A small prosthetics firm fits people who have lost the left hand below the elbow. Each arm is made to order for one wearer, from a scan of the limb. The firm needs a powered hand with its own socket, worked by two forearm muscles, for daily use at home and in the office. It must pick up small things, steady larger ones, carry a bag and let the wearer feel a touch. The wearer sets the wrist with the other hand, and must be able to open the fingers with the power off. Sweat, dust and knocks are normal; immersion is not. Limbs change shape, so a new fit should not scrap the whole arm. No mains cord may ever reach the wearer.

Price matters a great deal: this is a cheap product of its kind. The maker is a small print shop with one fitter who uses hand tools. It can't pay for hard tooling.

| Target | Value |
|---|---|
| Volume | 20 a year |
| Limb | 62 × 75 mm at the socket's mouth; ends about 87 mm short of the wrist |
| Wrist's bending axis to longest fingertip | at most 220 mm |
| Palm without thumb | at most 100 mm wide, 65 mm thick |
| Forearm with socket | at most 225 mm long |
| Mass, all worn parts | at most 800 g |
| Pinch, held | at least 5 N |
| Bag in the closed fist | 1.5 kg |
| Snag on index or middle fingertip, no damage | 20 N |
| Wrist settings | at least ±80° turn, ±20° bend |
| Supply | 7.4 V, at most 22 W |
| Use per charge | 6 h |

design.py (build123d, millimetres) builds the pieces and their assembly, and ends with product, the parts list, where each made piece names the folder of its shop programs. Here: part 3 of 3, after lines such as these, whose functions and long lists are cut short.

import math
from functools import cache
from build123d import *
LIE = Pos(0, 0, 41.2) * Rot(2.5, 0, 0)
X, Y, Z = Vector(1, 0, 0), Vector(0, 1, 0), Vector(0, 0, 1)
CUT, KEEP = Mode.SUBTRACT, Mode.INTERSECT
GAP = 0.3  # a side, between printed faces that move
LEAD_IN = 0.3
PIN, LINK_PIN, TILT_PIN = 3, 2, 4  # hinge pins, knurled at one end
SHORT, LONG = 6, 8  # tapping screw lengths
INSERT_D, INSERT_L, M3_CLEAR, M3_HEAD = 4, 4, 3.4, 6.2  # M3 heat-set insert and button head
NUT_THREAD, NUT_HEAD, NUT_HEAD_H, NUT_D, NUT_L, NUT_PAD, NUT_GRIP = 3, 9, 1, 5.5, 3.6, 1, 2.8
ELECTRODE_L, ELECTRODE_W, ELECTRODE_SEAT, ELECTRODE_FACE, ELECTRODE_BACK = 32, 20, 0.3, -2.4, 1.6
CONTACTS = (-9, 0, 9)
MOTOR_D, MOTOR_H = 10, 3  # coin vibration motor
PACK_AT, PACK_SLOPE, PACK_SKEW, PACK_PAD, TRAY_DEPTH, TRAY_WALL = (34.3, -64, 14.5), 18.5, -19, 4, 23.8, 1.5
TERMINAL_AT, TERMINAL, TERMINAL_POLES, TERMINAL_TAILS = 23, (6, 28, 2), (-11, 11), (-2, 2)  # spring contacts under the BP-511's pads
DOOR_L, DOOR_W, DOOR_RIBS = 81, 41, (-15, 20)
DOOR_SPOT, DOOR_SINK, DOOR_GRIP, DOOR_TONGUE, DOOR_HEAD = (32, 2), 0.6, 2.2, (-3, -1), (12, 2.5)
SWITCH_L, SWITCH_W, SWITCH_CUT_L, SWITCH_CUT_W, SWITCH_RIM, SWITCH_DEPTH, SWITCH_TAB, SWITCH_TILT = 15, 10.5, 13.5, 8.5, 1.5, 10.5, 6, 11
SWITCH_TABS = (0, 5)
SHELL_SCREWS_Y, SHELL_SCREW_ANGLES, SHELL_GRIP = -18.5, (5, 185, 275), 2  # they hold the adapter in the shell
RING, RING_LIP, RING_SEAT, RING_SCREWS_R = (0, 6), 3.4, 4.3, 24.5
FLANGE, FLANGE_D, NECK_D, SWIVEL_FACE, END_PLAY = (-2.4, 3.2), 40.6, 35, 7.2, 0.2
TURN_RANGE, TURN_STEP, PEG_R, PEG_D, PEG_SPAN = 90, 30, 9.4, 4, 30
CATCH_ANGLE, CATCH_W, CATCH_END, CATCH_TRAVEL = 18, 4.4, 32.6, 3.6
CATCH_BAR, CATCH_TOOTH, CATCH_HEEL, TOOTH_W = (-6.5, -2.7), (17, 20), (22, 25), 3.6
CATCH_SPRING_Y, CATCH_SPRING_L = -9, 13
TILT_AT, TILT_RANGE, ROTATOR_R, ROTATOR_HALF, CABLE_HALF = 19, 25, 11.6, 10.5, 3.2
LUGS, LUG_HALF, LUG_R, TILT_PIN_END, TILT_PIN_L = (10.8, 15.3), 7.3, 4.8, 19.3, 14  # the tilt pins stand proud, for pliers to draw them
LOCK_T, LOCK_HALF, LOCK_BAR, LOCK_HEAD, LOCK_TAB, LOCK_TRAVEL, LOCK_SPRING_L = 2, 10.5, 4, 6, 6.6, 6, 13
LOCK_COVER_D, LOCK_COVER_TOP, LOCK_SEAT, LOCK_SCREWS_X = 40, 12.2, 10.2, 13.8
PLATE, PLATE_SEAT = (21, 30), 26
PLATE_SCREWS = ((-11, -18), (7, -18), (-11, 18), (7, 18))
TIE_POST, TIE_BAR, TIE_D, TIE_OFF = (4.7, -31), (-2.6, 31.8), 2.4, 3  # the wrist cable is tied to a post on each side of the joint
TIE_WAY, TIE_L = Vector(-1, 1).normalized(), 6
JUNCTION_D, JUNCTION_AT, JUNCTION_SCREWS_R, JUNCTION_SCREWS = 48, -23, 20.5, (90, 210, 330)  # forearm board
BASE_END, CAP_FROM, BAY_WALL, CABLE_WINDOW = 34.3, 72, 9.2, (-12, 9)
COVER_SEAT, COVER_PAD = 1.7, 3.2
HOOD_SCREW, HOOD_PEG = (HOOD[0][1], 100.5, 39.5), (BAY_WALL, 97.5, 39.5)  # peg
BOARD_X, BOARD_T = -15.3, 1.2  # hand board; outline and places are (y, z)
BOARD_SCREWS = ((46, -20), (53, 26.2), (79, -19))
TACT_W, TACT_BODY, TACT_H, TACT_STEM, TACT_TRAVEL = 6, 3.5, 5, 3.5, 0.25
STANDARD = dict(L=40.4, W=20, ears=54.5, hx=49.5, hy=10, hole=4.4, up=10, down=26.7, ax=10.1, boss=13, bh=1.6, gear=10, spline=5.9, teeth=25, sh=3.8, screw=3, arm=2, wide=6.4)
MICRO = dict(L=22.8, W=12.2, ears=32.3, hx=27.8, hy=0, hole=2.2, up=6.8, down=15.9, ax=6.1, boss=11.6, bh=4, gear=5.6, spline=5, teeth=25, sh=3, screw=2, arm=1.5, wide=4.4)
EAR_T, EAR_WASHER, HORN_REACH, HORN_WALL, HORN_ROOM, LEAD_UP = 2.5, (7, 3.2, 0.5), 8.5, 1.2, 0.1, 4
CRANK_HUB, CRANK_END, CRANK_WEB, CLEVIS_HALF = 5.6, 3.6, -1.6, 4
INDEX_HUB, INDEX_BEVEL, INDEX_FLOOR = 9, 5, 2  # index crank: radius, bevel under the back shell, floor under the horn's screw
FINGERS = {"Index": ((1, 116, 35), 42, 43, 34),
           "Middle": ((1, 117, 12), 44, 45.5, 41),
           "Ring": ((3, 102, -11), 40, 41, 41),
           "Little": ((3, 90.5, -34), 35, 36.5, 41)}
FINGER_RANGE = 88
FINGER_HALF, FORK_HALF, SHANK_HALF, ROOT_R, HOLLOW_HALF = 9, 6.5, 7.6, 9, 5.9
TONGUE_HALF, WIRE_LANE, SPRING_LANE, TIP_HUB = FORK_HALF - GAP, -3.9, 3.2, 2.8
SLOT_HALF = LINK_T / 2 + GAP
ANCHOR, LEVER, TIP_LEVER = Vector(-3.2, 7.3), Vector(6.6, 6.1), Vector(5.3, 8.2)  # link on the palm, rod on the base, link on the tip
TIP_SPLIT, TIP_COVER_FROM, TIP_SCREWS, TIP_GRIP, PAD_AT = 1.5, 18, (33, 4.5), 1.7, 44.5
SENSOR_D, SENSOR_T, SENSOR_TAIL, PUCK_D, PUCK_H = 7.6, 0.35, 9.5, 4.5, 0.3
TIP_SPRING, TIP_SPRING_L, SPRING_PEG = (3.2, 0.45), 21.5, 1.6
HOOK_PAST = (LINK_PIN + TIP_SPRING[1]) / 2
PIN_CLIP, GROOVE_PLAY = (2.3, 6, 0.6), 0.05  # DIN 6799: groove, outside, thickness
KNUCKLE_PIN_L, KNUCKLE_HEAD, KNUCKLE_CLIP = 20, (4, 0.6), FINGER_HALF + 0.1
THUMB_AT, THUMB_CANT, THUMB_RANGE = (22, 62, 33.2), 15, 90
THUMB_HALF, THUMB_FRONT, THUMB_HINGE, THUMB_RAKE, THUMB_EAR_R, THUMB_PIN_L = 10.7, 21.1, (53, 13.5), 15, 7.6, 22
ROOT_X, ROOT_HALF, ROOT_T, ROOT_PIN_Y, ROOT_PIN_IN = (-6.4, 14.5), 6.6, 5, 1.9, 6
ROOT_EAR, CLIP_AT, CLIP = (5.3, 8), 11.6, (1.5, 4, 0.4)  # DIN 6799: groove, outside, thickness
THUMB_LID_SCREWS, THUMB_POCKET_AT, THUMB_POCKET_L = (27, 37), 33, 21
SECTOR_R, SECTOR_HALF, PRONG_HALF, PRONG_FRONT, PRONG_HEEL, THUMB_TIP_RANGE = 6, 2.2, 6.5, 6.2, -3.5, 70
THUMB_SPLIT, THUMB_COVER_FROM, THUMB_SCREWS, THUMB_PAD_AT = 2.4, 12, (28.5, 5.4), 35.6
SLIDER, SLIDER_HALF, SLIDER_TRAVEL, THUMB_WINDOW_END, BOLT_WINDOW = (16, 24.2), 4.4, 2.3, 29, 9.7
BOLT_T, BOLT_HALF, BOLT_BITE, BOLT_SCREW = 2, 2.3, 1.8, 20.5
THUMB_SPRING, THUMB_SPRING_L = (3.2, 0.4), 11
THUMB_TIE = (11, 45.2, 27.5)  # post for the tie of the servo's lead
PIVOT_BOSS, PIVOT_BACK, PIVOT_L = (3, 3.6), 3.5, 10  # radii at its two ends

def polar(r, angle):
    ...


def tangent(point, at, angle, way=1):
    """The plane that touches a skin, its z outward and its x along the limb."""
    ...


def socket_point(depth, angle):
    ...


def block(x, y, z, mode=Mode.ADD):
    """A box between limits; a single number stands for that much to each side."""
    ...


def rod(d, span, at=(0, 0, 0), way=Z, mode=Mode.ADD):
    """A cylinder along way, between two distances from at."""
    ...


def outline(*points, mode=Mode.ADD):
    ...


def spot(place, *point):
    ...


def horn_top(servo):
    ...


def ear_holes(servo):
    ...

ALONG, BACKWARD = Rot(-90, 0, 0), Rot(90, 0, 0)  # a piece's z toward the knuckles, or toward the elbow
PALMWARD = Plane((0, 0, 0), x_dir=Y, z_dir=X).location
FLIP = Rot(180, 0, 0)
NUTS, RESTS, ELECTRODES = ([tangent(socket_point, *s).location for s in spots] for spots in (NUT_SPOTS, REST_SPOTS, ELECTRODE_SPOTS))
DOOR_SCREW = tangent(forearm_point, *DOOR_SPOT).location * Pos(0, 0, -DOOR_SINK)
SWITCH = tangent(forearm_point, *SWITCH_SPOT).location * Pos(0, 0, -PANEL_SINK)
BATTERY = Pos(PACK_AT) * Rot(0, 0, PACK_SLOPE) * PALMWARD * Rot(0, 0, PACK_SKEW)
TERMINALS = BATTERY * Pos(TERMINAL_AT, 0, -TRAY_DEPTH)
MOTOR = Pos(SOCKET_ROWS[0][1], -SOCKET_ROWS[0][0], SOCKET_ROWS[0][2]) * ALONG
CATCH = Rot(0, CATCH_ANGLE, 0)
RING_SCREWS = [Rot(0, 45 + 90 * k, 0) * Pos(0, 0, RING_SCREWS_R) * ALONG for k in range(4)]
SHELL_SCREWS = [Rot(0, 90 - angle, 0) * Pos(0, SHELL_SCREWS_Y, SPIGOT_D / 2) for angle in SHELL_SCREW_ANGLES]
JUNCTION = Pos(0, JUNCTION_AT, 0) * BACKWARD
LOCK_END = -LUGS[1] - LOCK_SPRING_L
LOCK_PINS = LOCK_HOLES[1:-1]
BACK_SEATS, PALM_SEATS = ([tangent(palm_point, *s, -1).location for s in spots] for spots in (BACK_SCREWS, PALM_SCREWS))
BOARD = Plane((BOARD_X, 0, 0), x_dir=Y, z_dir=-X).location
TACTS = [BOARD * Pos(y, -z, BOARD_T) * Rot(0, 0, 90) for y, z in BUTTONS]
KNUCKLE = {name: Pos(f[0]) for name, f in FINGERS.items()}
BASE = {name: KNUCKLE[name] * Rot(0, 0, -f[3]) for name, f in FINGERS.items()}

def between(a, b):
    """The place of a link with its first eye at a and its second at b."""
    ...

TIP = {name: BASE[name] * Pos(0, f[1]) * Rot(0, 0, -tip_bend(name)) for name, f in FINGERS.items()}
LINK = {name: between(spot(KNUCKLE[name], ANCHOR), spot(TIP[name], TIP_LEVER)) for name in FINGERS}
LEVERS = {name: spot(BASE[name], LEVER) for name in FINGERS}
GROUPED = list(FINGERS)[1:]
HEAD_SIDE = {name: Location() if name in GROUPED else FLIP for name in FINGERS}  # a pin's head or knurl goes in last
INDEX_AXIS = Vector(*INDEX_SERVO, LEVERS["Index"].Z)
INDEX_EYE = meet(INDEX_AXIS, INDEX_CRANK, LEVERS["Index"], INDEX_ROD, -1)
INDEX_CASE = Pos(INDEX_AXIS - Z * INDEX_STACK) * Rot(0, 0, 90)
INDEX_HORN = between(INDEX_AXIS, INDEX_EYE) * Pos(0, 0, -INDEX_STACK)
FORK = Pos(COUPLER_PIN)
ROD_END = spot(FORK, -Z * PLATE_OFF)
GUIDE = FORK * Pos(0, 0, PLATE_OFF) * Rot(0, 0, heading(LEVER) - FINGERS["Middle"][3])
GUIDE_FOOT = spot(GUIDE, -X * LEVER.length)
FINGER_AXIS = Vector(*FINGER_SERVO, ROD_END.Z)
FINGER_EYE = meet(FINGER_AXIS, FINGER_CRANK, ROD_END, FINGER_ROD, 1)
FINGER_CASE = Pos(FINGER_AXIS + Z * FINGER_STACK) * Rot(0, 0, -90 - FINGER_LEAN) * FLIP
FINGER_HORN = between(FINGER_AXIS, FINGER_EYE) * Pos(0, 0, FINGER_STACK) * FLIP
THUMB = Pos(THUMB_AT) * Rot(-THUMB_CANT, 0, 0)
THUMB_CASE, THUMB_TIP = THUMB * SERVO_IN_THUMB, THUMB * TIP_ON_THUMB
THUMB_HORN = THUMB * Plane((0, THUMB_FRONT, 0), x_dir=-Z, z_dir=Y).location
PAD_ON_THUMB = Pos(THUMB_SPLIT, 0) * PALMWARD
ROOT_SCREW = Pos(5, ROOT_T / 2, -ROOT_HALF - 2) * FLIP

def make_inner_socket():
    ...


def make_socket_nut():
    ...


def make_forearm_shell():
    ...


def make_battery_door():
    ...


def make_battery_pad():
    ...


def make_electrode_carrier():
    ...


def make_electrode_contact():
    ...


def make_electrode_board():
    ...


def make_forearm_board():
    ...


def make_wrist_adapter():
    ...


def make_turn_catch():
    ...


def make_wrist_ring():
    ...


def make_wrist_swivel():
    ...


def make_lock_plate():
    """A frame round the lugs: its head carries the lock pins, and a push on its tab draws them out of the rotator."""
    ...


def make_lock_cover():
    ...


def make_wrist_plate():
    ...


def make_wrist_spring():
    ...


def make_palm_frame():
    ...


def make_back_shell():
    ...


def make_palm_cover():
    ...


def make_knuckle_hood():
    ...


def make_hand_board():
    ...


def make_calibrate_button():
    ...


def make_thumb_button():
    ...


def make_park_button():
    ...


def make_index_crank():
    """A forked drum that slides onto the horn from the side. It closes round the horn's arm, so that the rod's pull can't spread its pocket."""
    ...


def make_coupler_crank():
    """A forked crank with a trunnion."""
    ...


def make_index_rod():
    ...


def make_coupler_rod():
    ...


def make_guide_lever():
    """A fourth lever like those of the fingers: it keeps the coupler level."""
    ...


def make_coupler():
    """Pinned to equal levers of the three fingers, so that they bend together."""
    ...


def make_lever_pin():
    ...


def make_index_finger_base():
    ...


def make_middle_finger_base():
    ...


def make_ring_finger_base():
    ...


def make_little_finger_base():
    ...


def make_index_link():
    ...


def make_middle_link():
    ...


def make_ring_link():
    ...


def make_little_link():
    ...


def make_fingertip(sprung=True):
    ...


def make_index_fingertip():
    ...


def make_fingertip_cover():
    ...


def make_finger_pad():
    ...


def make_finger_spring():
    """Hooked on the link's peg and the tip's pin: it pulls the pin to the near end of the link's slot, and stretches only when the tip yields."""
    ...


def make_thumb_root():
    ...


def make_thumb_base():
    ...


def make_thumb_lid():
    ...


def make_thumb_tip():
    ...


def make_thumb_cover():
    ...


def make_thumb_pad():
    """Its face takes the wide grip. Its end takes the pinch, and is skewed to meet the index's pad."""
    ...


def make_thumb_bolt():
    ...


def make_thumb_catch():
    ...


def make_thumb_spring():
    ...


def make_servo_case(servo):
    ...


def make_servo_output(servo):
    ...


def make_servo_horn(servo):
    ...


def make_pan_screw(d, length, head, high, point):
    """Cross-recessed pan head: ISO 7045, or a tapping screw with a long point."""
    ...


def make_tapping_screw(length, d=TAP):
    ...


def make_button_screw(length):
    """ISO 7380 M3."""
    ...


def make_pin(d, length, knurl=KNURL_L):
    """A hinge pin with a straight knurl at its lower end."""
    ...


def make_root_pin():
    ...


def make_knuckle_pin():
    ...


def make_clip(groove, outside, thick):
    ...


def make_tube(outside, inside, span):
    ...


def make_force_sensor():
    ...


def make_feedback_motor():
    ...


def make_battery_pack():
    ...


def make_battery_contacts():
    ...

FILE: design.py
def make_door_screw():
    """DIN 653 M3."""
    head, high = DOOR_HEAD
    with BuildPart() as screw:
        rod(head, (0, high))
        chamfer(screw.edges(), LEAD_IN)
        with PolarLocations(head / 2, 34):
            Box(0.6, 0.6, 3 * high, rotation=(0, 0, 45), mode=CUT)
        rod(3, (-SHORT, 0))
        chamfer(screw.edges().sort_by(Axis.Z)[0], LEAD_IN)
    return screw.part


def make_dowel(d, length):
    with BuildPart() as dowel:
        rod(d, (0, length))
        chamfer(dowel.edges().filter_by(GeomType.CIRCLE), d / 10)
    return dowel.part


def make_switch_housing():
    end = SWITCH_CUT_L / 2 - 0.2
    with BuildPart() as housing:
        with BuildSketch():
            RectangleRounded(SWITCH_L, SWITCH_W, 1)
        extrude(amount=SWITCH_RIM)
        block(SWITCH_CUT_L / 2 - 0.15, SWITCH_CUT_W / 2 - 0.15, (-SWITCH_DEPTH, 0))
        with BuildSketch(Plane.XZ):  # snap wedges
            outline((end, -0.8), (end + 0.75, -2.4), (end, -0.65 * SWITCH_DEPTH))
            mirror(about=Plane.YZ)
        extrude(amount=1.9, both=True)
        block(SWITCH_CUT_L / 2 - 1.15, SWITCH_CUT_W / 2 - 0.85, (-4, SWITCH_RIM), CUT)
        rod(1.3, (0.4 - SWITCH_CUT_W / 2, SWITCH_CUT_W / 2 - 0.4), (0, 0, SWITCH_RIM / 2), Y, CUT)
        for x in SWITCH_TABS:
            block((x - 0.4, x + 0.4), 1.4, (-SWITCH_DEPTH - SWITCH_TAB, -SWITCH_DEPTH))
    return housing.part


def make_switch_rocker():
    r, top = SWITCH_CUT_L / 2 - 1.3, SWITCH_RIM / 2 + 0.3
    rise = top + r * math.tan(math.radians(SWITCH_TILT))
    with BuildPart() as rocker:
        with BuildSketch(Plane.XZ):
            Circle(r)
            outline((0, top), (r, rise), (r, -2), (-r, -2), (-r, rise), mode=KEEP)
        extrude(amount=SWITCH_CUT_W / 2 - 1, both=True)
        rod(1.2, (0.45 - SWITCH_CUT_W / 2, SWITCH_CUT_W / 2 - 0.45), way=Y)
    return rocker.part


def make_tact_body():
    with BuildPart() as body:
        block(TACT_W / 2, TACT_W / 2, (0, TACT_BODY))
        rod(TACT_STEM + 0.2, (TACT_BODY - 0.8 - TACT_TRAVEL, TACT_BODY), mode=CUT)
        with Locations((0, 2.25), (0, -2.25)):
            block(TACT_W / 2 + 1.5, 0.35, (0, 0.3))
    return body.part


def make_tact_stem():
    with BuildPart() as stem:
        rod(TACT_STEM, (TACT_BODY - 0.8, TACT_H))
        chamfer(stem.edges().sort_by(Axis.Z)[-1], 0.15)
    return stem.part


# The product: points and directions go from a place in the arm into the room

def at(place, *point):
    return list(spot(LIE * place, *point or (0, 0, 0)))


def way(place, *direction):
    return list((spot(LIE * place, *direction) - (LIE * place).position).normalized())


def copies(name, *numbers):
    """Copies by their numbers; a single number stands for all up to it."""
    return [f"{name}-{k}" for k in (numbers if len(numbers) > 1 else range(1, numbers[0] + 1))]


def put(what, place=None, direction=Z, travel=20):
    step = {"put": what if isinstance(what, list) else [what]}
    return step | {"from": way(place, direction), "travel": travel} if place is not None else step


def steer(what, *moves):
    return {"put": [what], "path": [[move.length * v for v in way(ARM, move)] for move in moves]}


def put_each(name, places, direction=Z, travel=15, first=1):
    return [put(f"{name}-{k}", place, direction, travel) for k, place in enumerate(places, first)]


def hinge(name, on, moves, place, point=(0, 0, 0), axis=-Z, **more):
    return {"name": name, "type": "hinge", "on": on, "moves": moves, "at": at(place, point), "axis": way(place, axis), **more}


def slide(name, on, moves, place, point, axis, travel):
    return {"name": name, "type": "slide", "on": on, "moves": moves, "at": at(place, point), "axis": way(place, axis), "range": [0, travel]}


def loop(first, second, place, point):
    return {"between": [first, second], "at": at(place, point), "axis": way(place, Z)}


ARM = Location()
NUMBER = {name: k for k, name in enumerate(FINGERS, 1)}
FINGERTIPS = {name: f"Fingertip-{k - 1}" if name in GROUPED else "Index fingertip-1" for name, k in NUMBER.items()}
PADS = [place * Pos(TIP_SPLIT, PAD_AT) * PALMWARD for place in TIP.values()]
SENSORS = [place * Pos(0, 0, -PUCK_H) for place in PADS]
PAD_SCREWS = [place * Pos(split + TIP_GRIP, y, side * z) * PALMWARD
              for place, split, (y, z) in [*((p, TIP_SPLIT, TIP_SCREWS) for p in TIP.values()), (THUMB_TIP, THUMB_SPLIT, THUMB_SCREWS)] for side in (1, -1)]
SERVO_SCREWS = [INDEX_CASE * Pos(ear_holes(STANDARD)[0], side * STANDARD["hy"] / 2, EAR_T) for side in (1, -1)]
EAR_SCREWS = [case * Pos(x, 0, EAR_T) for case in (FINGER_CASE, THUMB_CASE) for x in ear_holes(MICRO)]
COILS = {name: LINK[name] * Pos(FINGERS[name][2] + HOOK_PAST - TIP_SPRING_L, 0, SPRING_LANE) * PALMWARD for name in GROUPED}
CATCH_SPRING = CATCH * Pos(0, CATCH_SPRING_Y, CATCH_HEEL[0] - CATCH_SPRING_L)
LOCK_SPRING = Pos(0, SWIVEL_FACE + LOCK_T / 2, LOCK_END)
SLIDER_SPRING = THUMB_TIP * Pos(0, SLIDER[1]) * ALONG

if __name__ == "__main__":
    short_screw, long_screw, servo_screw = make_tapping_screw(SHORT), make_tapping_screw(LONG), make_tapping_screw(9.5, 2.9)
    m3_screw, socket_screw, m2_screw = make_button_screw(8), make_button_screw(6), make_pan_screw(2, 4, 4, 1.6, 0.24)

    micro_horn_screw, insert = make_pan_screw(2, 6, 4, 1.6, 0.24), make_tube(INSERT_D, 3, (-INSERT_L, 0))
    washer, tilt_pin, lock_pin = make_tube(*EAR_WASHER[:2], (0, EAR_WASHER[2])), make_pin(TILT_PIN, TILT_PIN_L, 8), make_pin(LINK_PIN, 16, 5)
    joint_pin, link_pin, rod_pin = (make_pin(*size) for size in ((PIN, 2 * FINGER_HALF), (LINK_PIN, 10), (PIN, 2 * CLEVIS_HALF)))
    nut, carrier, contact, electrode_board = make_socket_nut(), make_electrode_carrier(), make_electrode_contact(), make_electrode_board()
    tip, tip_cover, pad, sensor, coil = make_fingertip(), make_fingertip_cover(), make_finger_pad(), make_force_sensor(), make_finger_spring()
    micro_case, micro_output, micro_horn = make_servo_case(MICRO), make_servo_output(MICRO), make_servo_horn(MICRO)
    tact_body, tact_stem, wrist_spring = make_tact_body(), make_tact_stem(), make_wrist_spring()
    knuckle_pin, lever_pin, pin_clip = make_knuckle_pin(), make_lever_pin(), make_clip(*PIN_CLIP)
    assembly = Compound(children=[
        LIE * make_forearm_shell(),  # Forearm shell-1
        LIE * make_inner_socket(),  # Inner socket-1
        *[LIE * place * Pos(0, 0, NUT_PAD - NUT_L - 0.1) * nut for place in NUTS],  # Socket nut
        *[LIE * place * Pos(0, 0, NUT_PAD + NUT_GRIP) * socket_screw for place in NUTS],  # Socket screw
        *[LIE * place * carrier for place in ELECTRODES],  # Electrode carrier
        *[LIE * place * Pos(0, 0, ELECTRODE_BACK) * electrode_board for place in ELECTRODES],  # Electrode board
        *[LIE * place * Pos(x, 0, ELECTRODE_FACE) * contact for place in ELECTRODES for x in CONTACTS],  # Electrode contact
        *[LIE * place * Pos(x, 0, ELECTRODE_BACK + BOARD_T) * m2_screw for place in ELECTRODES for x in CONTACTS],  # Contact screw
        LIE * MOTOR * make_feedback_motor(),  # Feedback motor-1
        LIE * BATTERY * make_battery_pack(),  # Battery pack-1
        LIE * BATTERY * Pos(0, 0, -TRAY_DEPTH) * make_battery_pad(),  # Battery pad-1
        LIE * TERMINALS * make_battery_contacts(),  # Battery contacts-1
        LIE * make_battery_door(),  # Battery door-1
        LIE * DOOR_SCREW * make_door_screw(),  # Door screw-1
        LIE * SWITCH * make_switch_housing(),  # Main switch housing-1
        LIE * SWITCH * Pos(0, 0, SWITCH_RIM / 2) * Rot(0, -SWITCH_TILT, 0) * make_switch_rocker(),  # Main switch rocker-1
        LIE * JUNCTION * make_forearm_board(),  # Forearm board-1
        *[LIE * JUNCTION * Pos(polar(JUNCTION_SCREWS_R, angle) + Z * BOARD_T) * short_screw for angle in JUNCTION_SCREWS],  # Board screw
        LIE * make_wrist_adapter(),  # Wrist adapter-1
        *[LIE * place * insert for place in RING_SCREWS],  # Insert
        LIE * CATCH * make_turn_catch(),  # Turn catch-1
        *[LIE * place * wrist_spring for place in (CATCH_SPRING, LOCK_SPRING)],  # Wrist spring
        LIE * make_wrist_swivel(),  # Wrist swivel-1
        LIE * make_wrist_ring(),  # Wrist ring-1
        *[LIE * place * Pos(0, 0, RING_SEAT) * m3_screw for place in RING_SCREWS],  # Wrist screw
        LIE * make_lock_plate(),  # Lock plate-1
        *[LIE * Pos(pin + Z * (LUGS[1] + LOCK_HEAD)) * FLIP * lock_pin for pin in LOCK_PINS],  # Lock pin
        LIE * make_lock_cover(),  # Lock cover-1
        *[LIE * Pos(side * LOCK_SCREWS_X, LOCK_SEAT, 0) * ALONG * long_screw for side in (1, -1)],  # Lock cover screw
        *[LIE * Pos(0, TILT_AT) * turn * Pos(0, 0, -TILT_PIN_END) * tilt_pin for turn in (FLIP, ARM)],  # Tilt pin
        LIE * make_wrist_plate(),  # Wrist plate-1
        *[LIE * Pos(x, PLATE_SEAT, z) * BACKWARD * m3_screw for x, z in PLATE_SCREWS],  # Wrist screw
        LIE * make_palm_frame(),  # Palm frame-1
        *[LIE * Pos(x, PLATE[1], z) * BACKWARD * insert for x, z in PLATE_SCREWS],  # Insert
        *[LIE * place * Pos(0, 0, -0.1) * insert for place in SHELL_SCREWS],  # Insert
        LIE * DOOR_SCREW * Pos(0, 0, -DOOR_GRIP) * insert,  # Insert-12
        *[LIE * place * Pos(0, 0, SHELL_GRIP) * socket_screw for place in SHELL_SCREWS],  # Shell screw
        LIE * make_back_shell(),  # Back shell-1
        LIE * make_palm_cover(),  # Palm cover-1
        *[LIE * place * Pos(0, 0, -COVER_SEAT) * short_screw for place in BACK_SEATS + PALM_SEATS],  # Cover screw
        LIE * make_knuckle_hood(),  # Knuckle hood-1
        LIE * Pos(HOOD_SCREW) * PALMWARD * long_screw,  # Hood screw-1
        LIE * BOARD * make_hand_board(),  # Hand board-1
        *[LIE * BOARD * Pos(y, -z, BOARD_T) * short_screw for y, z in BOARD_SCREWS],  # Board screw
        *[LIE * place * tact_body for place in TACTS],  # Tact switch body
        *[LIE * place * tact_stem for place in TACTS],  # Tact switch stem
        LIE * make_calibrate_button(),  # Calibrate button-1
        LIE * make_thumb_button(),  # Thumb button-1
        LIE * make_park_button(),  # Park button-1
        LIE * INDEX_CASE * make_servo_case(STANDARD),  # Index servo case-1
        LIE * INDEX_HORN * make_servo_output(STANDARD),  # Index servo output-1
        LIE * INDEX_HORN * make_servo_horn(STANDARD),  # Index servo horn-1
        *[LIE * place * washer for place in SERVO_SCREWS],  # Servo washer
        *[LIE * place * Pos(0, 0, EAR_WASHER[2]) * servo_screw for place in SERVO_SCREWS],  # Servo screw
        LIE * INDEX_HORN * make_index_crank(),  # Index crank-1
        LIE * INDEX_HORN * Pos(0, 0, horn_top(STANDARD) + INDEX_FLOOR) * m3_screw,  # Index horn screw-1
        LIE * Pos(INDEX_EYE + Z * CLEVIS_HALF) * FLIP * rod_pin,  # Crank pin-1
        LIE * between(INDEX_EYE, LEVERS["Index"]) * make_index_rod(),  # Index rod-1
        *[LIE * place * micro_case for place in (FINGER_CASE, THUMB_CASE)],  # Micro servo case
        *[LIE * place * micro_output for place in (FINGER_HORN, THUMB_HORN)],  # Micro servo output
        *[LIE * place * micro_horn for place in (FINGER_HORN, THUMB_HORN)],  # Micro servo horn
        *[LIE * place * Pos(0, 0, horn_top(MICRO) + HORN_WALL) * micro_horn_screw for place in (FINGER_HORN, THUMB_HORN)],  # Micro horn screw
        *[LIE * place * long_screw for place in EAR_SCREWS],  # Ear screw
        LIE * FINGER_HORN * make_coupler_crank(),  # Coupler crank-1
        LIE * between(FINGER_EYE, ROD_END) * make_coupler_rod(),  # Coupler rod-1
        *[LIE * eye * Pos(0, 0, -CLEVIS_HALF) * rod_pin for eye in (Pos(FINGER_EYE), FORK * FLIP, Pos(GUIDE_FOOT))],  # Rod pin
        LIE * GUIDE * Pos(-LEVER.length, 0) * make_guide_lever(),  # Guide lever-1
        LIE * make_coupler(),  # Coupler-1
        LIE * BASE["Index"] * make_index_finger_base(),  # Index finger base-1
        LIE * BASE["Middle"] * make_middle_finger_base(),  # Middle finger base-1
        LIE * BASE["Ring"] * make_ring_finger_base(),  # Ring finger base-1
        LIE * BASE["Little"] * make_little_finger_base(),  # Little finger base-1
        LIE * LINK["Index"] * make_index_link(),  # Index link-1
        LIE * LINK["Middle"] * make_middle_link(),  # Middle link-1
        LIE * LINK["Ring"] * make_ring_link(),  # Ring link-1
        LIE * LINK["Little"] * make_little_link(),  # Little link-1
        *[LIE * place * Pos(0, 0, -FINGER_HALF) * joint_pin for place in TIP.values()],  # Joint pin
        *[LIE * BASE[name] * HEAD_SIDE[name] * knuckle_pin for name in FINGERS],  # Knuckle pin
        *[LIE * KNUCKLE[name] * HEAD_SIDE[name] * Pos(0, 0, KNUCKLE_CLIP) * pin_clip for name in FINGERS],  # Knuckle clip
        *[LIE * place * Pos(LEVER) * lever_pin for place in BASE.values()],  # Lever pin
        *[LIE * place * Pos(LEVER + Z * SLOT_HALF) * Rot(0, 0, 180) * pin_clip for place in BASE.values()],  # Lever clip
        *[LIE * KNUCKLE[name] * Pos(ANCHOR + Z * (WIRE_LANE + 5)) * HEAD_SIDE[name] * Pos(0, 0, -5) * link_pin for name in FINGERS],  # Link pin
        *[LIE * place * Pos(TIP_LEVER + Z * (WIRE_LANE + 0.2)) * link_pin for place in TIP.values()],  # Tip pin
        LIE * TIP["Index"] * make_index_fingertip(),  # Index fingertip-1
        *[LIE * TIP[name] * tip for name in GROUPED],  # Fingertip
        *[LIE * place * tip_cover for place in TIP.values()],  # Fingertip cover
        *[LIE * place * coil for place in COILS.values()],  # Finger spring
        *[LIE * place * sensor for place in SENSORS],  # Force sensor
        *[LIE * place * pad for place in PADS],  # Finger pad
        *[LIE * place * short_screw for place in PAD_SCREWS],  # Tip screw
        LIE * THUMB * make_thumb_base(),  # Thumb base-1
        LIE * THUMB * make_thumb_root(),  # Thumb root-1
        LIE * THUMB * Pos(ROOT_X[1] + ROOT_PIN_IN, ROOT_PIN_Y) * PALMWARD * FLIP * make_root_pin(),  # Root pin-1
        LIE * THUMB * Pos(CLIP_AT - CLIP[2], ROOT_PIN_Y) * PALMWARD * make_clip(*CLIP),  # Root clip-1
        LIE * THUMB * ROOT_SCREW * short_screw,  # Thumb screw-1
        LIE * THUMB * Pos(0, ROOT_T - GAP - PIVOT_L) * ALONG * make_dowel(PIN, PIVOT_L),  # Pivot pin-1
        LIE * THUMB * Pos(0, THUMB_FRONT) * make_thumb_lid(),  # Thumb lid-1
        *[LIE * THUMB * Pos(x, THUMB_FRONT + TIP_GRIP) * ALONG * short_screw for x in THUMB_LID_SCREWS],  # Thumb screw
        LIE * THUMB_TIP * make_thumb_tip(),  # Thumb tip-1
        LIE * THUMB_TIP * make_thumb_cover(),  # Thumb cover-1
        LIE * THUMB_TIP * PAD_ON_THUMB * make_thumb_pad(),  # Thumb pad-1
        LIE * THUMB_TIP * make_thumb_catch(),  # Thumb catch-1
        LIE * THUMB_TIP * Pos(-BOLT_T / 2, 0) * PALMWARD * make_thumb_bolt(),  # Thumb bolt-1
        LIE * THUMB_TIP * Pos(BOLT_T / 2, BOLT_SCREW) * PALMWARD * short_screw,  # Thumb screw-4
        LIE * SLIDER_SPRING * make_thumb_spring(),  # Thumb spring-1
        LIE * THUMB_TIP * Pos(0, 0, -THUMB_PIN_L / 2) * make_pin(PIN, THUMB_PIN_L, 3),  # Thumb pin-1
    ])

    # Rails: +7V4 from the 2S pack through a 3 A fuse and the main switch, which is also the stop, as it cuts all drives (3 A with all three stalled);
    # +5V (set to 5.2 V), 5 A, from the hand board's converter, which the controller switches. Stalled, the index servo takes 1.9 A and each small one 1 A.
    # Each has a shunt, by which the controller finds a stall and eases off, and a resettable fuse that a lasting stall trips (0.75 A and 0.5 A hold).
    # +3V3, 150 mA, on the hand board for controller and fingertips, and again on the forearm board for the electrodes.
    # Each servo has its own driver and potentiometer, and takes a pulse from the controller: index at J3, three fingers at J4, thumb at J5.
    # The fingertips' sensors reach its analogue inputs at J6 to J9, the electrodes through J3 and J4 of the forearm board and the wrist cable.
    # A MOSFET on the forearm board drives the feedback motor at J5. The pack comes out to be filled in its own charger: the arm has no inlet, so no cord can reach the wearer.
    def end(copy, by, place, point, out, row, **more):
        return {"on": copy, "by": by, "at": at(place, point), "out": way(place, out), "row": way(place, row), **more}

    def plug(board, ref, **more):
        return {"board": f"{board} board-1", "ref": ref, **more}

    def glue(copy, place, point, along):
        return {"by": "glue", "on": copy, "at": at(place, point), "along": way(place, along)}

    def tie(copy, point, along, **more):
        return {"tie": copy, "at": at(ARM, point), "along": way(ARM, along), **more}

    def via(place, *points):
        return [at(place, point) for point in points]

    def wires(first, second, size, *cores):
        return [[net, f"{first}.{pin}", f"{second}.{pin}", f"AWG{size} silicone {colour}", amps] for pin, core in enumerate(cores, 1) if core
                for net, colour, amps in [core]]

    def harness(name, after, start, board, run, size, *cores, **holds):
        return {"name": name, "after": after, "ends": {"unit": start, "board": board}, "holds": holds, "runs": [["unit", *run, "board"]],
                "wires": wires("unit", "board", size, *cores)}

    def servo_lead(name, k, copy, servo, place, amps, run, **holds):
        start = end(copy, "lead", place, (servo["ax"], 0, LEAD_UP - servo["down"]), X, Y, pitch=1.2)
        return harness(f"{name} servo", "Board screw-6", start, plug("Hand", f"J{k + 2}", keyed="by a label on the lead"), run, 26 if servo is STANDARD else 28,
                       ("GND", "brown", amps), (("INDEX", "FINGERS", "THUMB")[k - 1], "red", amps), (f"PWM{k}", "orange", 0.01), **holds)

    def sensor_lead(name, finger, palm, *points):
        k, lane = NUMBER[name], (WIRE_LANE - FORK_HALF) / 2
        start = end(f"Force sensor-{k}", "lead", SENSORS[k - 1], (-SENSOR_TAIL, 0, -1.2), -X, Y, pitch=1)
        run = [finger, *via(TIP[name], (-0.9, 19, -4.3), (1.4, 9, lane)), *via(BASE[name], (3.8, FINGERS[name][1] - 9, lane), (-3.5, 12, lane)),
               *via(KNUCKLE[name], (-5, 1, lane)), "palm", palm, *via(ARM, *points)]
        return harness(f"{name} sensor", "Board screw-6", start, plug("Hand", f"J{k + 5}", fitted_in_place=True, keyed="by the signal wire's colour"), run, 32,
                       ("+3V3", "white", 0.001), (f"TOUCH{k}", ("grey", "violet", "blue", "green")[k - 1], 0.001),
                       palm=glue("Palm frame-1", KNUCKLE[name], (-4.6, -11.8, lane), -Y))

    def electrode_lead(name, k, lengths, anchor, *points):
        place, socket = ELECTRODES[k - 1], tangent(socket_point, *anchor).location
        return harness(f"{name} electrode", "@socket", {"board": f"Electrode board-{k}", "ref": "J1", "after": f"@electrode {k}"},
                       plug("Forearm", f"J{k + 2}", keyed="by the signal wire's colour"), [lengths[0], *via(place, (-18, -19, 0)), "glue", lengths[1], *via(ARM, *points)], 30,
                       ("+3V3", "red", 0.001), ("GND", "black", 0.001), (f"EMG>EMG{k}", ("yellow", "green")[k - 1], 0.001),
                       glue=glue("Inner socket-1", socket, Z, -X) | {"after": f"@electrode {k}"})

    # The five leads of the forearm reach their sockets with the wrist held 45 mm off its seat, and 25 mm to spare; the slack lies beside the battery bay
    harnesses = [
        harness("Battery", "Battery contacts-1", end("Battery contacts-1", "solder", TERMINALS, (0, 0, -3), -Z, Y, pitch=2 * TERMINAL_TAILS[1]), plug("Forearm", "J1"),
                [100, *via(ARM, (-10, -57, 5), (-8, -76, 2), (2, -78, -12), (0, -58, -18), (6, -44, -15))], 22, ("BAT", "red", 3), ("GND", "black", 3)),
        harness("Main switch", "Main switch housing-1",
                end("Main switch housing-1", "solder", SWITCH, (SWITCH_TABS[1] / 2, -1.4, 1.5 - SWITCH_DEPTH - SWITCH_TAB), -Y, X, pitch=SWITCH_TABS[1]),
                plug("Forearm", "J2"), [115, *via(ARM, (-2, -67, 41), (-18, -73, 37), (-14, -79, 25), (2, -76, 18), (-2, -60, 17), (-8, -45, 15))], 22,
                ("FUSED", "red", 3), None, ("+7V4", "orange", 3)),
        electrode_lead("Flexor", 1, (47, 150), (97, 68), (-1, -80, 37), (-10, -58, 33), (-21, -51, 22), (-23, -68, 17), (-15, -72, 9), (-14, -58, 10), (-9, -44, 10)),
        electrode_lead("Extensor", 2, (33, 150), (92, 205), (-22, -84, -2), (-11, -81, -17), (-13, -61, -16), (-25, -65, 1), (-27, -59, 13), (-19, -45, 9)),
        harness("Feedback motor", "@socket", end("Feedback motor-1", "lead", MOTOR, (-MOTOR_D / 2 - 1.5, 0, 1.4), -X, Y, pitch=1.2), plug("Forearm", "J5"),
                [135, *via(ARM, (-22, -82, 28), (-29, -76, 14), (-18, -77, -7), (-16, -60, 0), (-23, -49, -4), (-12, -48, -17))], 32, ("MOTOR+", "red", 0.07), ("MOTOR-", "blue", 0.07)),
        {"name": "Wrist", "after": "Insert-8",
         "ends": {"power": plug("Forearm", "J6", after="Tilt pin-2"), "signals": plug("Forearm", "J7", after="Tilt pin-2"),
                  "hand power": plug("Hand", "J1", after="Board screw-6"), "hand signals": plug("Hand", "J2", after="Board screw-6")},
         "holds": {"forearm": tie("Wrist adapter-1", (TIE_POST[0] - TIE_OFF, TIE_POST[1] + 3, 0), Y, after="Tilt pin-2"),
                   "palm": tie("Palm frame-1", Vector(TIE_BAR) + TIE_WAY * (TIE_L / 2 + GAP) + polar(TIE_OFF, 225), TIE_WAY)},
         "runs": [["power", 33, *via(ARM, (-8, -41, 1)), "forearm", 64, *via(ARM, (-2, -6, 0), (0, TILT_AT, 0)), "palm", 18, "hand power"],
                  ["signals", 31, *via(ARM, (-7, -39, -3)), "forearm"], ["palm", 20, "hand signals"]],
         "wires": [*wires("power", "hand power", 26, *[("+7V4", "red", 1.5)] * 2, *[("GND", "black", 1.5)] * 2),
                   *wires("signals", "hand signals", 30, ("GND", "black", 0.01), ("EMG1", "yellow", 0.001), ("EMG2", "green", 0.001), ("BUZZ", "blue", 0.001))]},
        servo_lead("Index", 1, "Index servo case-1", STANDARD, INDEX_CASE, 1.9, [55, *via(ARM, (-7, 86.5, -14), (-10, 84, -24), (-9, 74, -32), (-13, 65, -35))]),
        servo_lead("Finger", 2, "Micro servo case-1", MICRO, FINGER_CASE, 1,
                   [26, *via(ARM, (15, 38, 5)), "glue", 60, *via(ARM, (3, 38, -11), (-3, 38.5, -15), (-4, 39, -23), (-6, 45, -30), (-11, 53, -35))],
                   glue=glue("Palm frame-1", ARM, (12, BASE_END + 1, -8), (-1, 0, -2))),
        servo_lead("Thumb", 3, "Micro servo case-2", MICRO, THUMB_CASE, 1,
                   [34, *via(THUMB, (-10.3, 5, -1), (-8, -6, -5)), *via(ARM, (13, 51, 33)), "tie", 80, *via(ARM, (11.5, 48, 20), (10.5, 43.5, 16), (12.3, 39.5, 6), (12.3, 39, -3), (7, 37.5, -8), (-10, 36.5, -10))],
                   tie=tie("Palm frame-1", Vector(THUMB_TIE) + Y * TIE_D, -Z)),
        sensor_lead("Index", 98, 45, (-10, 98, 26), (-13, 93, 8)),
        sensor_lead("Middle", 100, 31, (-9.5, 97, 3), (-14, 91, -3)),
        sensor_lead("Ring", 95, 28, (-4, 84.5, -17.5), (-11, 84, -16), (-14, 87.5, -12)),
        sensor_lead("Little", 90, 25, (-6, 74.5, -38), (-13, 73, -34)),
    ]

    WHITE, BLACK = "#f1eee2 plastic", "#1a1816 plastic"
    STANDARD_SERVO = "hobby servo standard 60 g, digital, 180 deg, 2 N m at 6.8 V, with potentiometer"
    MICRO_SERVO = "hobby servo micro 20 g, digital, coreless, steel gears, 180 deg, 0.55 N m at 6 V, with potentiometer"
    ROCKER, TACT = "miniature snap-in rocker switch KCD11, on-off, 3 A", "tactile switch 6 x 6 x 5, surface mount, 3.6 N"
    STRAIGHT, BENT = {"wrist turn": 0, "wrist tilt": 0}, {"wrist turn": -TURN_STEP, "wrist tilt": -TILT_RANGE}
    BUTTON_NAMES = ("calibrate button", "thumb button", "park button")

    def made(names, material, finish):
        return {name: {"folder": name.lower().replace(" ", "_"), "material": material, "finish": finish} for name in names.split(", ")}

    def standard(names, size, **more):
        return {name: {"bought": size, **more} for name in names.split(", ")}

    def unit(name, material, finish, grams, **more):
        return {"bought": name, "material": material, "finish": finish, "grams": grams, **more}

    def pin(d, length, more=""):
        return unit(f"hinge pin {d} x {length}, knurled at one end{more}", "stainless steel 304", "stainless steel", round(0.0079 * math.pi / 4 * d * d * length, 2))

    def thread(d, pitch, start, end, male=False):
        return {"threads": [{"male": male, "d": d, "pitch": pitch, "from": list(start), "to": list(end)}]}

    def horn_thread(servo, pitch):
        top = horn_top(servo) - HORN_WALL
        return thread(servo["screw"], pitch, Z * top, Z * (top - servo["sh"] - 2))

    def finger_bodies(name, k):
        return {f"{name.lower()} base": [f"{name} finger base-1", *(f"{part}-{k}" for part in ("Knuckle pin", "Knuckle clip", "Joint pin", "Lever pin", "Lever clip"))],
                f"{name.lower()} link": [f"{name} link-1", *[f"Finger spring-{k - 1}"] * (name in GROUPED)],
                f"{name.lower()} tip": [FINGERTIPS[name], f"Fingertip cover-{k}", f"Finger pad-{k}", f"Force sensor-{k}", f"Tip pin-{k}", *copies("Tip screw", 2 * k - 1, 2 * k)]}

    def finger_joints(name):
        low, bend = name.lower(), FINGERS[name][3]
        # an opposed thumb stands in the way of a full fist
        driven = {"range": [-bend, FINGER_RANGE - bend], "after": STRAIGHT | {"thumb swing": THUMB_RANGE}} if name in ("Index", "Middle") else {}
        return [hinge(f"{low} knuckle", "palm", f"{low} base", BASE[name], **driven),
                hinge(f"{low} middle joint", f"{low} base", f"{low} tip", TIP[name]),
                hinge(f"{low} link", "palm", f"{low} link", LINK[name])]

    def fingertip_group(name, k):
        return {"group": f"{name.lower()} tip", "steps": [
            put(FINGERTIPS[name]), put(f"Finger pad-{k}", TIP[name], -X), put(f"Force sensor-{k}", TIP[name], -X), put(f"Fingertip cover-{k}", TIP[name], -X),
            put(copies("Tip screw", 2 * k - 1, 2 * k), TIP[name], X)]}

    def finger_steps(name):
        k = NUMBER[name]
        return [put(f"{name} link-1", LINK[name], X), put(f"Link pin-{k}", ARM, Z if k == 1 else -Z, 14),
                *[steer(f"Finger spring-{k - 1}", spot(LINK[name], -0.63 * X) - LINK[name].position, 4 * Z, 20 * X)] * (name in GROUPED),
                put(f"{name} finger base-1", LINK[name], polar(1, 4), 65), put(f"Knuckle pin-{k}", HEAD_SIDE[name], -Z, 21), put(f"Knuckle clip-{k}", ARM, -X, 15),
                put(f"Lever pin-{k}", ARM, -Z, 16), put(f"Lever clip-{k}", BASE[name], X, 10),
                put(f"@{name.lower()} tip", BASE[name], Y, 30), put([f"Joint pin-{k}", f"Tip pin-{k}"], ARM, -Z)]

    product = {
        "name": "Myoelectric prosthetic hand with socket",
        "yearly": 20,
        "pieces": {
            **made("Forearm shell, Battery door", "PA12", "#ece8de paint"),
            **made("Inner socket, Electrode carrier", "PA12", "#ecd6a4 paint"),
            **made("Wrist adapter", "PA12", "#eee3c4 plastic"),
            **made("Wrist ring, Wrist swivel, Lock plate, Lock cover, Wrist plate, Palm frame, Calibrate button, Thumb button, Park button, "
                   "Thumb root, Index crank, Coupler crank", "PA12", BLACK),
            **made("Coupler", "aluminium 7075-T6", "black anodised"),
            **made("Turn catch", "PA12", "#1c6fc4 plastic"),
            **made("Back shell, Palm cover, Knuckle hood, Index finger base, Middle finger base, Ring finger base, Little finger base, Index link, Middle link, Ring link, Little link, "
                   "Index fingertip, Fingertip, Fingertip cover, Thumb base, Thumb lid, Thumb tip, Thumb cover, Thumb catch", "PA12", WHITE),
            **made("Finger pad, Thumb pad", "silicone", "#f4a08e rubber"),
            **made("Thumb bolt, Socket nut", "stainless steel 304", "blackened steel"),
            **made("Electrode contact", "stainless steel 316", "stainless steel"),
            **made("Wrist spring, Thumb spring, Finger spring", "stainless steel 304", "stainless steel"),
            **made("Index rod, Coupler rod, Guide lever, Lever pin", "stainless steel 420", "stainless steel"),  # the pivots of both drives are greased
            **made("Battery pad", "foam", "dark grey foam"),
            **made("Hand board, Forearm board, Electrode board", "FR4", "green"),
            **standard("Tip screw, Thumb screw, Cover screw, Board screw", "TAPPING 2x6"),
            **standard("Lock cover screw, Ear screw, Hood screw", "TAPPING 2x8"),
            **standard("Servo screw", "TAPPING 2.9x9.5"), **standard("Servo washer", "ISO7089 M3"),
            # The wrist's and the horns' machine screws are set with thread lock
            **standard("Wrist screw", "ISO7380 M3x8", finish="blackened steel"), **standard("Socket screw, Shell screw", "ISO7380 M3x6"), **standard("Insert", "INSERT M3x4"),
            **standard("Contact screw", "ISO7045 M2x4"), **standard("Micro horn screw", "ISO7045 M2x6"), **standard("Index horn screw", "ISO7380 M3x8"),
            **standard("Pivot pin", f"ISO2338 {PIN}x{PIVOT_L}"), **standard("Root clip", f"DIN6799 {CLIP[0]}", finish="stainless steel"),
            **standard("Knuckle clip, Lever clip", f"DIN6799 {PIN_CLIP[0]}", finish="stainless steel"),
            "Knuckle pin": unit(f"hinge pin {PIN} x {KNUCKLE_PIN_L}, with a low head and a groove", "stainless steel 304", "stainless steel", 1.1),
            "Joint pin": pin(PIN, 18), "Crank pin": pin(PIN, 8), "Thumb pin": pin(PIN, THUMB_PIN_L), "Tip pin": pin(LINK_PIN, 10),
            "Link pin": pin(LINK_PIN, 10), "Rod pin": pin(PIN, 8), "Root pin": pin(LINK_PIN, 16, ", with a groove"), "Lock pin": pin(LINK_PIN, 16), "Tilt pin": pin(TILT_PIN, TILT_PIN_L),
            "Door screw": unit("knurled thumb screw M3 x 6, low, head 12 x 2.5", "stainless steel 303", "stainless steel", 2.4, **thread(3, 0.5, 0 * Z, -SHORT * Z, male=True)),
            "Index servo case": unit(STANDARD_SERVO, "pa6, glass-filled", "black plastic", 58.8),
            "Index servo output": unit(STANDARD_SERVO, "brass", "brass", 1.2, **horn_thread(STANDARD, 0.5)),
            "Index servo horn": unit("single-arm horn, 25 teeth, 5.9 mm", "aluminium", "black anodised", 0.6),
            "Micro servo case": unit(MICRO_SERVO, "aluminium", "black anodised", 19.1),
            "Micro servo output": unit(MICRO_SERVO, "steel", "steel", 0.9, **horn_thread(MICRO, 0.4)),
            "Micro servo horn": unit("single-arm horn, 25 teeth, 5 mm", "aluminium", "black anodised", 0.4),
            "Battery pack": unit("lithium-ion camera battery BP-511, 2S, 7.4 V 2 Ah, with protection board and thermistor", "cells in a plastic case", "dark grey plastic", 78),
            "Battery contacts": unit("spring-loaded battery contact block, 2 poles, 5 A, 1.5 mm stroke", "pa66", "black plastic", 0.8),
            "Main switch housing": unit(ROCKER, "pa66", "black plastic", 1.4),
            "Main switch rocker": unit(ROCKER, "pa66", "black plastic", 0.5),
            "Tact switch body": unit(TACT, "pa66", "black plastic", 0.25),
            "Tact switch stem": unit(TACT, "pa66", "black plastic", 0.05),
            "Force sensor": unit("force sensing resistor 7.6 mm, short tail, 0.2 to 20 N", "PET film", "dark grey plastic", 0.1),
            "Feedback motor": unit("coin vibration motor 10 x 3, 3 V 0.2 W, self-adhesive", "steel", "steel", 1),
        },
        "bodies": {
            "forearm": ["Forearm shell-1"],
            "main switch": ["Main switch rocker-1"],
            "turn catch": ["Turn catch-1"],
            "swivel": ["Wrist swivel-1", "Lock cover-1", *copies("Lock cover screw", 2), *copies("Tilt pin", 2), "Wrist spring-2"],
            "tilt lock": ["Lock plate-1", *copies("Lock pin", 3)],
            "palm": ["Palm frame-1", "Wrist plate-1", "Back shell-1", "Palm cover-1", "Knuckle hood-1", "Hood screw-1", "Hand board-1", *copies("Wrist screw", 5, 6, 7, 8), *copies("Insert", 5, 6, 7, 8),
                     *copies("Cover screw", len(BACK_SEATS + PALM_SEATS)), *copies("Board screw", 4, 5, 6), *copies("Tact switch body", 3), "Index servo case-1", *copies("Servo screw", 2), *copies("Servo washer", 2),
                     "Micro servo case-1", *copies("Ear screw", 2), "Micro servo output-2", "Micro servo horn-2", "Micro horn screw-2", "Rod pin-3", *copies("Link pin", 4)],
            **{name: [f"Tact switch stem-{k}", f"{name.capitalize()}-1"] for k, name in enumerate(BUTTON_NAMES, 1)},
            "index crank": ["Index crank-1", "Index servo output-1", "Index servo horn-1", "Index horn screw-1", "Crank pin-1"],
            "index rod": ["Index rod-1"],
            "coupler crank": ["Coupler crank-1", "Micro servo output-1", "Micro servo horn-1", "Micro horn screw-1", "Rod pin-1"],
            "coupler rod": ["Coupler rod-1"],
            "coupler": ["Coupler-1", "Rod pin-2"],
            "guide lever": ["Guide lever-1"],
            **{body: members for name, k in NUMBER.items() for body, members in finger_bodies(name, k).items()},
            "thumb": ["Thumb base-1", "Thumb root-1", "Thumb lid-1", "Root pin-1", "Root clip-1", "Pivot pin-1", "Thumb pin-1", *copies("Thumb screw", 3), "Micro servo case-2", *copies("Ear screw", 3, 4)],
            "thumb tip": ["Thumb tip-1", "Thumb cover-1", "Thumb pad-1", *copies("Tip screw", 9, 10), "Thumb spring-1"],
            "thumb catch": ["Thumb catch-1", "Thumb bolt-1", "Thumb screw-4"],
        },

        "joins": [
            ["Main switch housing-1", "Forearm shell-1", "snap"], ["Battery pad-1", "Forearm shell-1", "glue"],
            ["Battery contacts-1", "Forearm shell-1", "glue"], ["Insert-12", "Forearm shell-1", "press"],
            *[[copy, f"Electrode carrier-{k // len(CONTACTS) + 1}", "glue"] for k, copy in enumerate(copies("Electrode contact", 6))],
            *[[copy, "Inner socket-1", "glue"] for copy in (*copies("Electrode carrier", 2), "Feedback motor-1")],
            *[[copy, "Inner socket-1", "press"] for copy in copies("Socket nut", 2)],
            *[[copy, "Wrist adapter-1", "press"] for copy in (*copies("Insert", 4), *copies("Insert", 9, 10, 11))],  # all inserts are knurled and melted in
            *[[copy, "Wrist swivel-1", "press"] for copy in copies("Tilt pin", 2)],
            *[[copy, "Lock plate-1", "press"] for copy in copies("Lock pin", 3)],
            *[[copy, "Palm frame-1", "press"] for copy in (*copies("Insert", 5, 6, 7, 8), *copies("Link pin", 4), "Rod pin-3")],
            *[[copy, "Hand board-1", "solder"] for copy in copies("Tact switch body", 3)],
            *[[f"{name.capitalize()}-1", f"Tact switch stem-{k}", "press"] for k, name in enumerate(BUTTON_NAMES, 1)],
            ["Crank pin-1", "Index crank-1", "press"], ["Rod pin-1", "Coupler crank-1", "press"], ["Rod pin-2", "Coupler-1", "press"],
            *[[f"Joint pin-{k}", f"{name} finger base-1", "press"] for name, k in NUMBER.items()],
            *[[f"Tip pin-{k}", FINGERTIPS[name], "press"] for name, k in NUMBER.items()],
            *[[f"Force sensor-{k}", f"Fingertip cover-{k}", "glue"] for k in NUMBER.values()],
            ["Root pin-1", "Thumb base-1", "press"], ["Thumb pin-1", "Thumb base-1", "press"], ["Pivot pin-1", "Thumb root-1", "press"],
        ],
        "joints": [
            hinge("main switch", "forearm", "main switch", SWITCH, Z * (SWITCH_RIM / 2), Y, range=[0, 2 * SWITCH_TILT], holds_by=["Main switch housing-1", "Main switch rocker-1"]),
            slide("turn catch", "forearm", "turn catch", CATCH, (0, sum(CATCH_BAR) / 2, CATCH_HEEL[1]), -Z, CATCH_TRAVEL),
            hinge("wrist turn", "forearm", "swivel", ARM, axis=Y, range=[-TURN_RANGE, TURN_RANGE], after={"turn catch": CATCH_TRAVEL},
                  holds_by=["Turn catch-1", "Wrist swivel-1"]),
            slide("tilt lock", "swivel", "tilt lock", ARM, Y * (SWIVEL_FACE + LOCK_T / 2), Z, LOCK_TRAVEL),
            hinge("wrist tilt", "swivel", "palm", ARM, Y * TILT_AT, range=[-TILT_RANGE, TILT_RANGE], after={"tilt lock": LOCK_TRAVEL},
                  holds_by=["Lock pin-2", "Wrist plate-1"]),
            *[slide(name, "palm", name, place, Z * TACT_BODY, -Z, TACT_TRAVEL) for name, place in zip(BUTTON_NAMES, TACTS)],
            *[joint for name in FINGERS for joint in finger_joints(name)],
            hinge("index crank", "palm", "index crank", ARM, INDEX_AXIS),
            hinge("index rod", "index crank", "index rod", ARM, INDEX_EYE),
            hinge("coupler crank", "palm", "coupler crank", ARM, FINGER_AXIS),
            hinge("coupler rod", "coupler crank", "coupler rod", ARM, FINGER_EYE),
            hinge("coupler", "middle base", "coupler", ARM, LEVERS["Middle"]),
            hinge("guide lever", "coupler", "guide lever", GUIDE),
            hinge("thumb swing", "palm", "thumb", THUMB, Y * (THUMB_FRONT / 2), -Y, range=[0, THUMB_RANGE]),
            hinge("thumb tip", "thumb", "thumb tip", THUMB_TIP, range=[0, THUMB_TIP_RANGE], after={"thumb catch": SLIDER_TRAVEL}, holds_by=["Thumb bolt-1", "Thumb base-1"]),
            slide("thumb catch", "thumb tip", "thumb catch", THUMB_TIP, Y * SLIDER[0], Y, SLIDER_TRAVEL),
        ],
        "loops": [
            *[loop(f"{name.lower()} link", f"{name.lower()} tip", TIP[name], TIP_LEVER) for name in FINGERS],  # three lie in slots, kept at the near end by springs
            loop("index rod", "index base", ARM, LEVERS["Index"]),
            loop("coupler rod", "coupler", ARM, ROD_END),
            loop("guide lever", "palm", ARM, GUIDE_FOOT),
            loop("coupler", "ring base", ARM, LEVERS["Ring"]),
            loop("coupler", "little base", ARM, LEVERS["Little"]),
        ],
        "stops": [
            *[{"joint": "turn catch", "at": end, "between": ["Turn catch-1", "Wrist adapter-1"]} for end in (0, CATCH_TRAVEL)],
            *[{"joint": "wrist turn", "at": end, "between": ["Wrist swivel-1", "Wrist adapter-1"]} for end in (-TURN_RANGE, TURN_RANGE)],
            {"joint": "tilt lock", "at": 0, "between": ["Lock plate-1", "Wrist swivel-1"]},
            {"joint": "tilt lock", "at": LOCK_TRAVEL, "between": ["Lock plate-1", "Lock cover-1"]},
            *[{"joint": "wrist tilt", "at": end, "between": ["Wrist plate-1", "Lock cover-1"]} for end in (-TILT_RANGE, TILT_RANGE)],
            *[{"joint": "thumb swing", "at": end, "between": ["Thumb base-1", "Palm frame-1"]} for end in (0, THUMB_RANGE)],
            *[{"joint": "thumb tip", "at": end, "between": ["Thumb tip-1", "Thumb base-1"]} for end in (0, THUMB_TIP_RANGE)],
            *[{"joint": "thumb catch", "at": end, "between": ["Thumb catch-1", "Thumb tip-1"]} for end in (0, SLIDER_TRAVEL)],
        ],
        "springs": [
            {"copy": "Wrist spring-1", "from": ["forearm", at(CATCH_SPRING)], "to": ["turn catch", at(CATCH_SPRING, Z * CATCH_SPRING_L)]},
            {"copy": "Wrist spring-2", "from": ["swivel", at(LOCK_SPRING, Z * LOCK_SPRING_L)], "to": ["tilt lock", at(LOCK_SPRING)]},
            {"copy": "Thumb spring-1", "from": ["thumb tip", at(SLIDER_SPRING, Z * THUMB_SPRING_L)], "to": ["thumb catch", at(SLIDER_SPRING)]},
            *[{"copy": f"Finger spring-{k}", "from": [f"{name.lower()} link", at(COILS[name])], "to": [f"{name.lower()} tip", at(COILS[name], Z * TIP_SPRING_L)]}
              for k, name in enumerate(GROUPED, 1)],
        ],
        # At 5 V (1.47 and 0.46 N m stalled), through crank and rod at their lowest ratio (index 1.25, three fingers 1.22); rated is a third of stall.
        # No drive has a brake: with the power off, the other hand opens the fingers
        "drives": [
            {"joint": "index knuckle", "by": ["Index servo case-1", "Index servo output-1"], "rated": 0.61, "peak": 1.83, "speed": 200},
            {"joint": "middle knuckle", "by": ["Micro servo case-1", "Micro servo output-1"], "rated": 0.185, "peak": 0.56, "speed": 230},
            {"joint": "thumb swing", "by": ["Micro servo output-2", "Micro servo case-2"], "rated": 0.15, "peak": 0.46, "speed": 410},
        ],
        # A bag's handle hangs in the fist, 35 mm from the knuckles. The ratio there is 3.5, so that its 0.51 N m ask 0.15 N m of the servo
        "tools": [{"on": "Ring finger base-1", "at": at(BASE["Ring"], SHANK_HALF, 34), "payload_kg": 1.5}],
        "stands": False,  # it is worn
        "harnesses": harnesses,
        "order": [
            put("Forearm shell-1"),
            put("Insert-12", DOOR_SCREW), put(["Main switch housing-1", "Main switch rocker-1"], SWITCH),
            *[put(copy, BATTERY, Z, 45) for copy in ("Battery contacts-1", "Battery pad-1", "Battery pack-1")],
            put("Battery door-1", BATTERY, Vector(1, 0, 2.5), 25) | {"turn": {"at": at(BATTERY, -DOOR_L / 2, 0, 4), "axis": way(BATTERY, -Y), "angle": 25}}, put("Door screw-1", DOOR_SCREW),
            *[{"group": f"electrode {k}", "steps": [
                put(f"Electrode carrier-{k}"), put(copies("Electrode contact", *range(3 * k - 2, 3 * k + 1)), place, -Z), put(f"Electrode board-{k}", place),
                put(copies("Contact screw", *range(3 * k - 2, 3 * k + 1)), place)]} for k, place in enumerate(ELECTRODES, 1)],
            {"group": "socket", "steps": [
                put("Inner socket-1"), *put_each("Socket nut", NUTS, -Z), *[put(f"@electrode {k}", place) for k, place in enumerate(ELECTRODES, 1)], put("Feedback motor-1", MOTOR)]},
            steer("@socket", Vector(-1.3, -12, 2.5), Vector(-4.4, -22, 4.5), Vector(-1.6, -14, 1), Vector(-12, -70, 5)), *put_each("Socket screw", NUTS, travel=25),
            *[fingertip_group(name, k) for name, k in NUMBER.items()],
            {"group": "thumb tip", "steps": [
                put("Thumb tip-1"), put("Thumb bolt-1", THUMB_TIP, -Y, 35), put("Thumb catch-1", THUMB_TIP, -X),
                *[put(copy, THUMB_TIP, X) for copy in ("Thumb screw-4", "Thumb spring-1", "Thumb pad-1", "Thumb cover-1", copies("Tip screw", 9, 10))]]},
            {"group": "thumb", "steps": [
                put("Thumb base-1"), put("Root pin-1", THUMB, -X, 35), put("Thumb root-1", THUMB, -X, 30), put("Root clip-1", THUMB, -Y), put("Thumb screw-1", THUMB, -Z),
                put(["Micro servo case-2", "Micro servo output-2"], THUMB_CASE), put(copies("Ear screw", 3, 4), THUMB_CASE), put("Thumb lid-1", THUMB_CASE),
                put("Micro servo horn-2", THUMB_CASE), put(copies("Thumb screw", 2, 3), THUMB_CASE), put("@thumb tip", THUMB_TIP, Y), put("Thumb pin-1", THUMB, Z, 25)]},
            {"group": "index drive", "steps": [
                put(["Index servo case-1", "Index servo output-1"]), put("Index servo horn-1", ARM), put("Index crank-1", INDEX_HORN, X), put("Index horn screw-1", ARM)]},
            {"group": "finger drive", "steps": [
                put(["Micro servo case-1", "Micro servo output-1"]), put("Micro servo horn-1", ARM, -Z)]},
            {"group": "coupler", "steps": [
                put("Coupler-1"), put("Guide lever-1", ARM, -X), put("Coupler rod-1", ARM, -Y), put("Rod pin-2", ARM, Z),
                put("Coupler crank-1", between(FINGER_EYE, ROD_END), -X), put("Rod pin-1", ARM, -Z)]},
            {"group": "hand", "steps": [
                put("Palm frame-1"), put(copies("Insert", 5, 6, 7, 8), ARM, -Y), put("Wrist plate-1", ARM, -Y), put(copies("Wrist screw", 5, 6, 7, 8), ARM, -Y, 30),
                put("@index drive", ARM, -X, 35), put(copies("Servo washer", 2), ARM, -X, 35), put(copies("Servo screw", 2), ARM, Z, 45),
                put("Index rod-1", between(INDEX_EYE, LEVERS["Index"]), X, 55), put("Crank pin-1", ARM),
                put("@thumb", THUMB, Z, 35), put("Pivot pin-1", THUMB, -Y, 15), put("Micro horn screw-2", THUMB, Y, 30),
                *finger_steps("Index"),
                put("@coupler", ARM, X, 30), put("Rod pin-3", ARM, -Z, 30),
                put("@finger drive", FINGER_CASE, -Y, 30), put([*copies("Ear screw", 2), "Micro horn screw-1"], ARM, -Z, 50),
                *[step for name in GROUPED for step in finger_steps(name)],
                put("Hand board-1", BOARD), *[put([f"Tact switch body-{k}", f"Tact switch stem-{k}"], BOARD) for k in (1, 2, 3)],
                put(copies("Board screw", 4, 5, 6), BOARD), put([f"{name.capitalize()}-1" for name in BUTTON_NAMES], BOARD)]},
            {"group": "wrist", "steps": [
                put("Wrist adapter-1"), put(copies("Insert", 4), ARM, Y), *put_each("Insert", SHELL_SCREWS, first=9),
                put("Forearm board-1", ARM, -Y), put(copies("Board screw", 3), ARM, -Y),
                put("Wrist spring-1", ARM, Y), put("Turn catch-1", ARM, Y), put("Wrist swivel-1", ARM, Y), put("Wrist ring-1", ARM, Y, 30), put(copies("Wrist screw", 4), ARM, Y, 30),
                put("Lock plate-1", ARM, Y, 25), put("Wrist spring-2", ARM, Y), put("Lock cover-1", ARM, Y), put(copies("Lock cover screw", 2), ARM, Y, 25),
                put("@hand", ARM, Y, 25), put("Tilt pin-1", ARM, Z, 30), put("Tilt pin-2", ARM, -Z, 35), put(copies("Lock pin", 3), ARM, Z, 35),
                put("Back shell-1", ARM, -X, 45), *put_each("Cover screw", BACK_SEATS),
                put("Palm cover-1", ARM, X, 30), *put_each("Cover screw", PALM_SEATS, first=len(BACK_SEATS) + 1), put("Knuckle hood-1", ARM, X), put("Hood screw-1", ARM, X)]},
            put("@wrist", ARM, Y, 35), *put_each("Shell screw", SHELL_SCREWS),
        ],
        "show": [
            {"move": STRAIGHT | {"index knuckle": -34, "middle knuckle": -41, "thumb swing": 90}, "seconds": 0.9},
            {"move": STRAIGHT | {"index knuckle": 52, "middle knuckle": 45}, "seconds": 0.9},
            {"move": STRAIGHT | {"index knuckle": -30, "middle knuckle": -36, "thumb catch": SLIDER_TRAVEL, "turn catch": CATCH_TRAVEL, "tilt lock": LOCK_TRAVEL}, "seconds": 0.8},
            {"move": BENT | {"thumb swing": 20, "thumb tip": THUMB_TIP_RANGE}, "seconds": 1.2},
            {"move": BENT | {"thumb catch": 0, "turn catch": 0, "tilt lock": 0}, "seconds": 0.3},
            {"move": BENT | {"index knuckle": 14.5, "middle knuckle": 2}, "seconds": 1},
            {"move": BENT | {"index knuckle": -20, "middle knuckle": -25}, "seconds": 0.9},
        ],
        "spec": {"grams": 660, "volts": 7.4, "watts": 22, "run_hours": 6,
                 "loads": [{"on": FINGERTIPS[name], "newtons": 20, "way": way(TIP[name], -X), "at": at(TIP[name], 5, TIP_SCREWS[0] + 4, 0)} for name in ("Index", "Middle")]},
    }
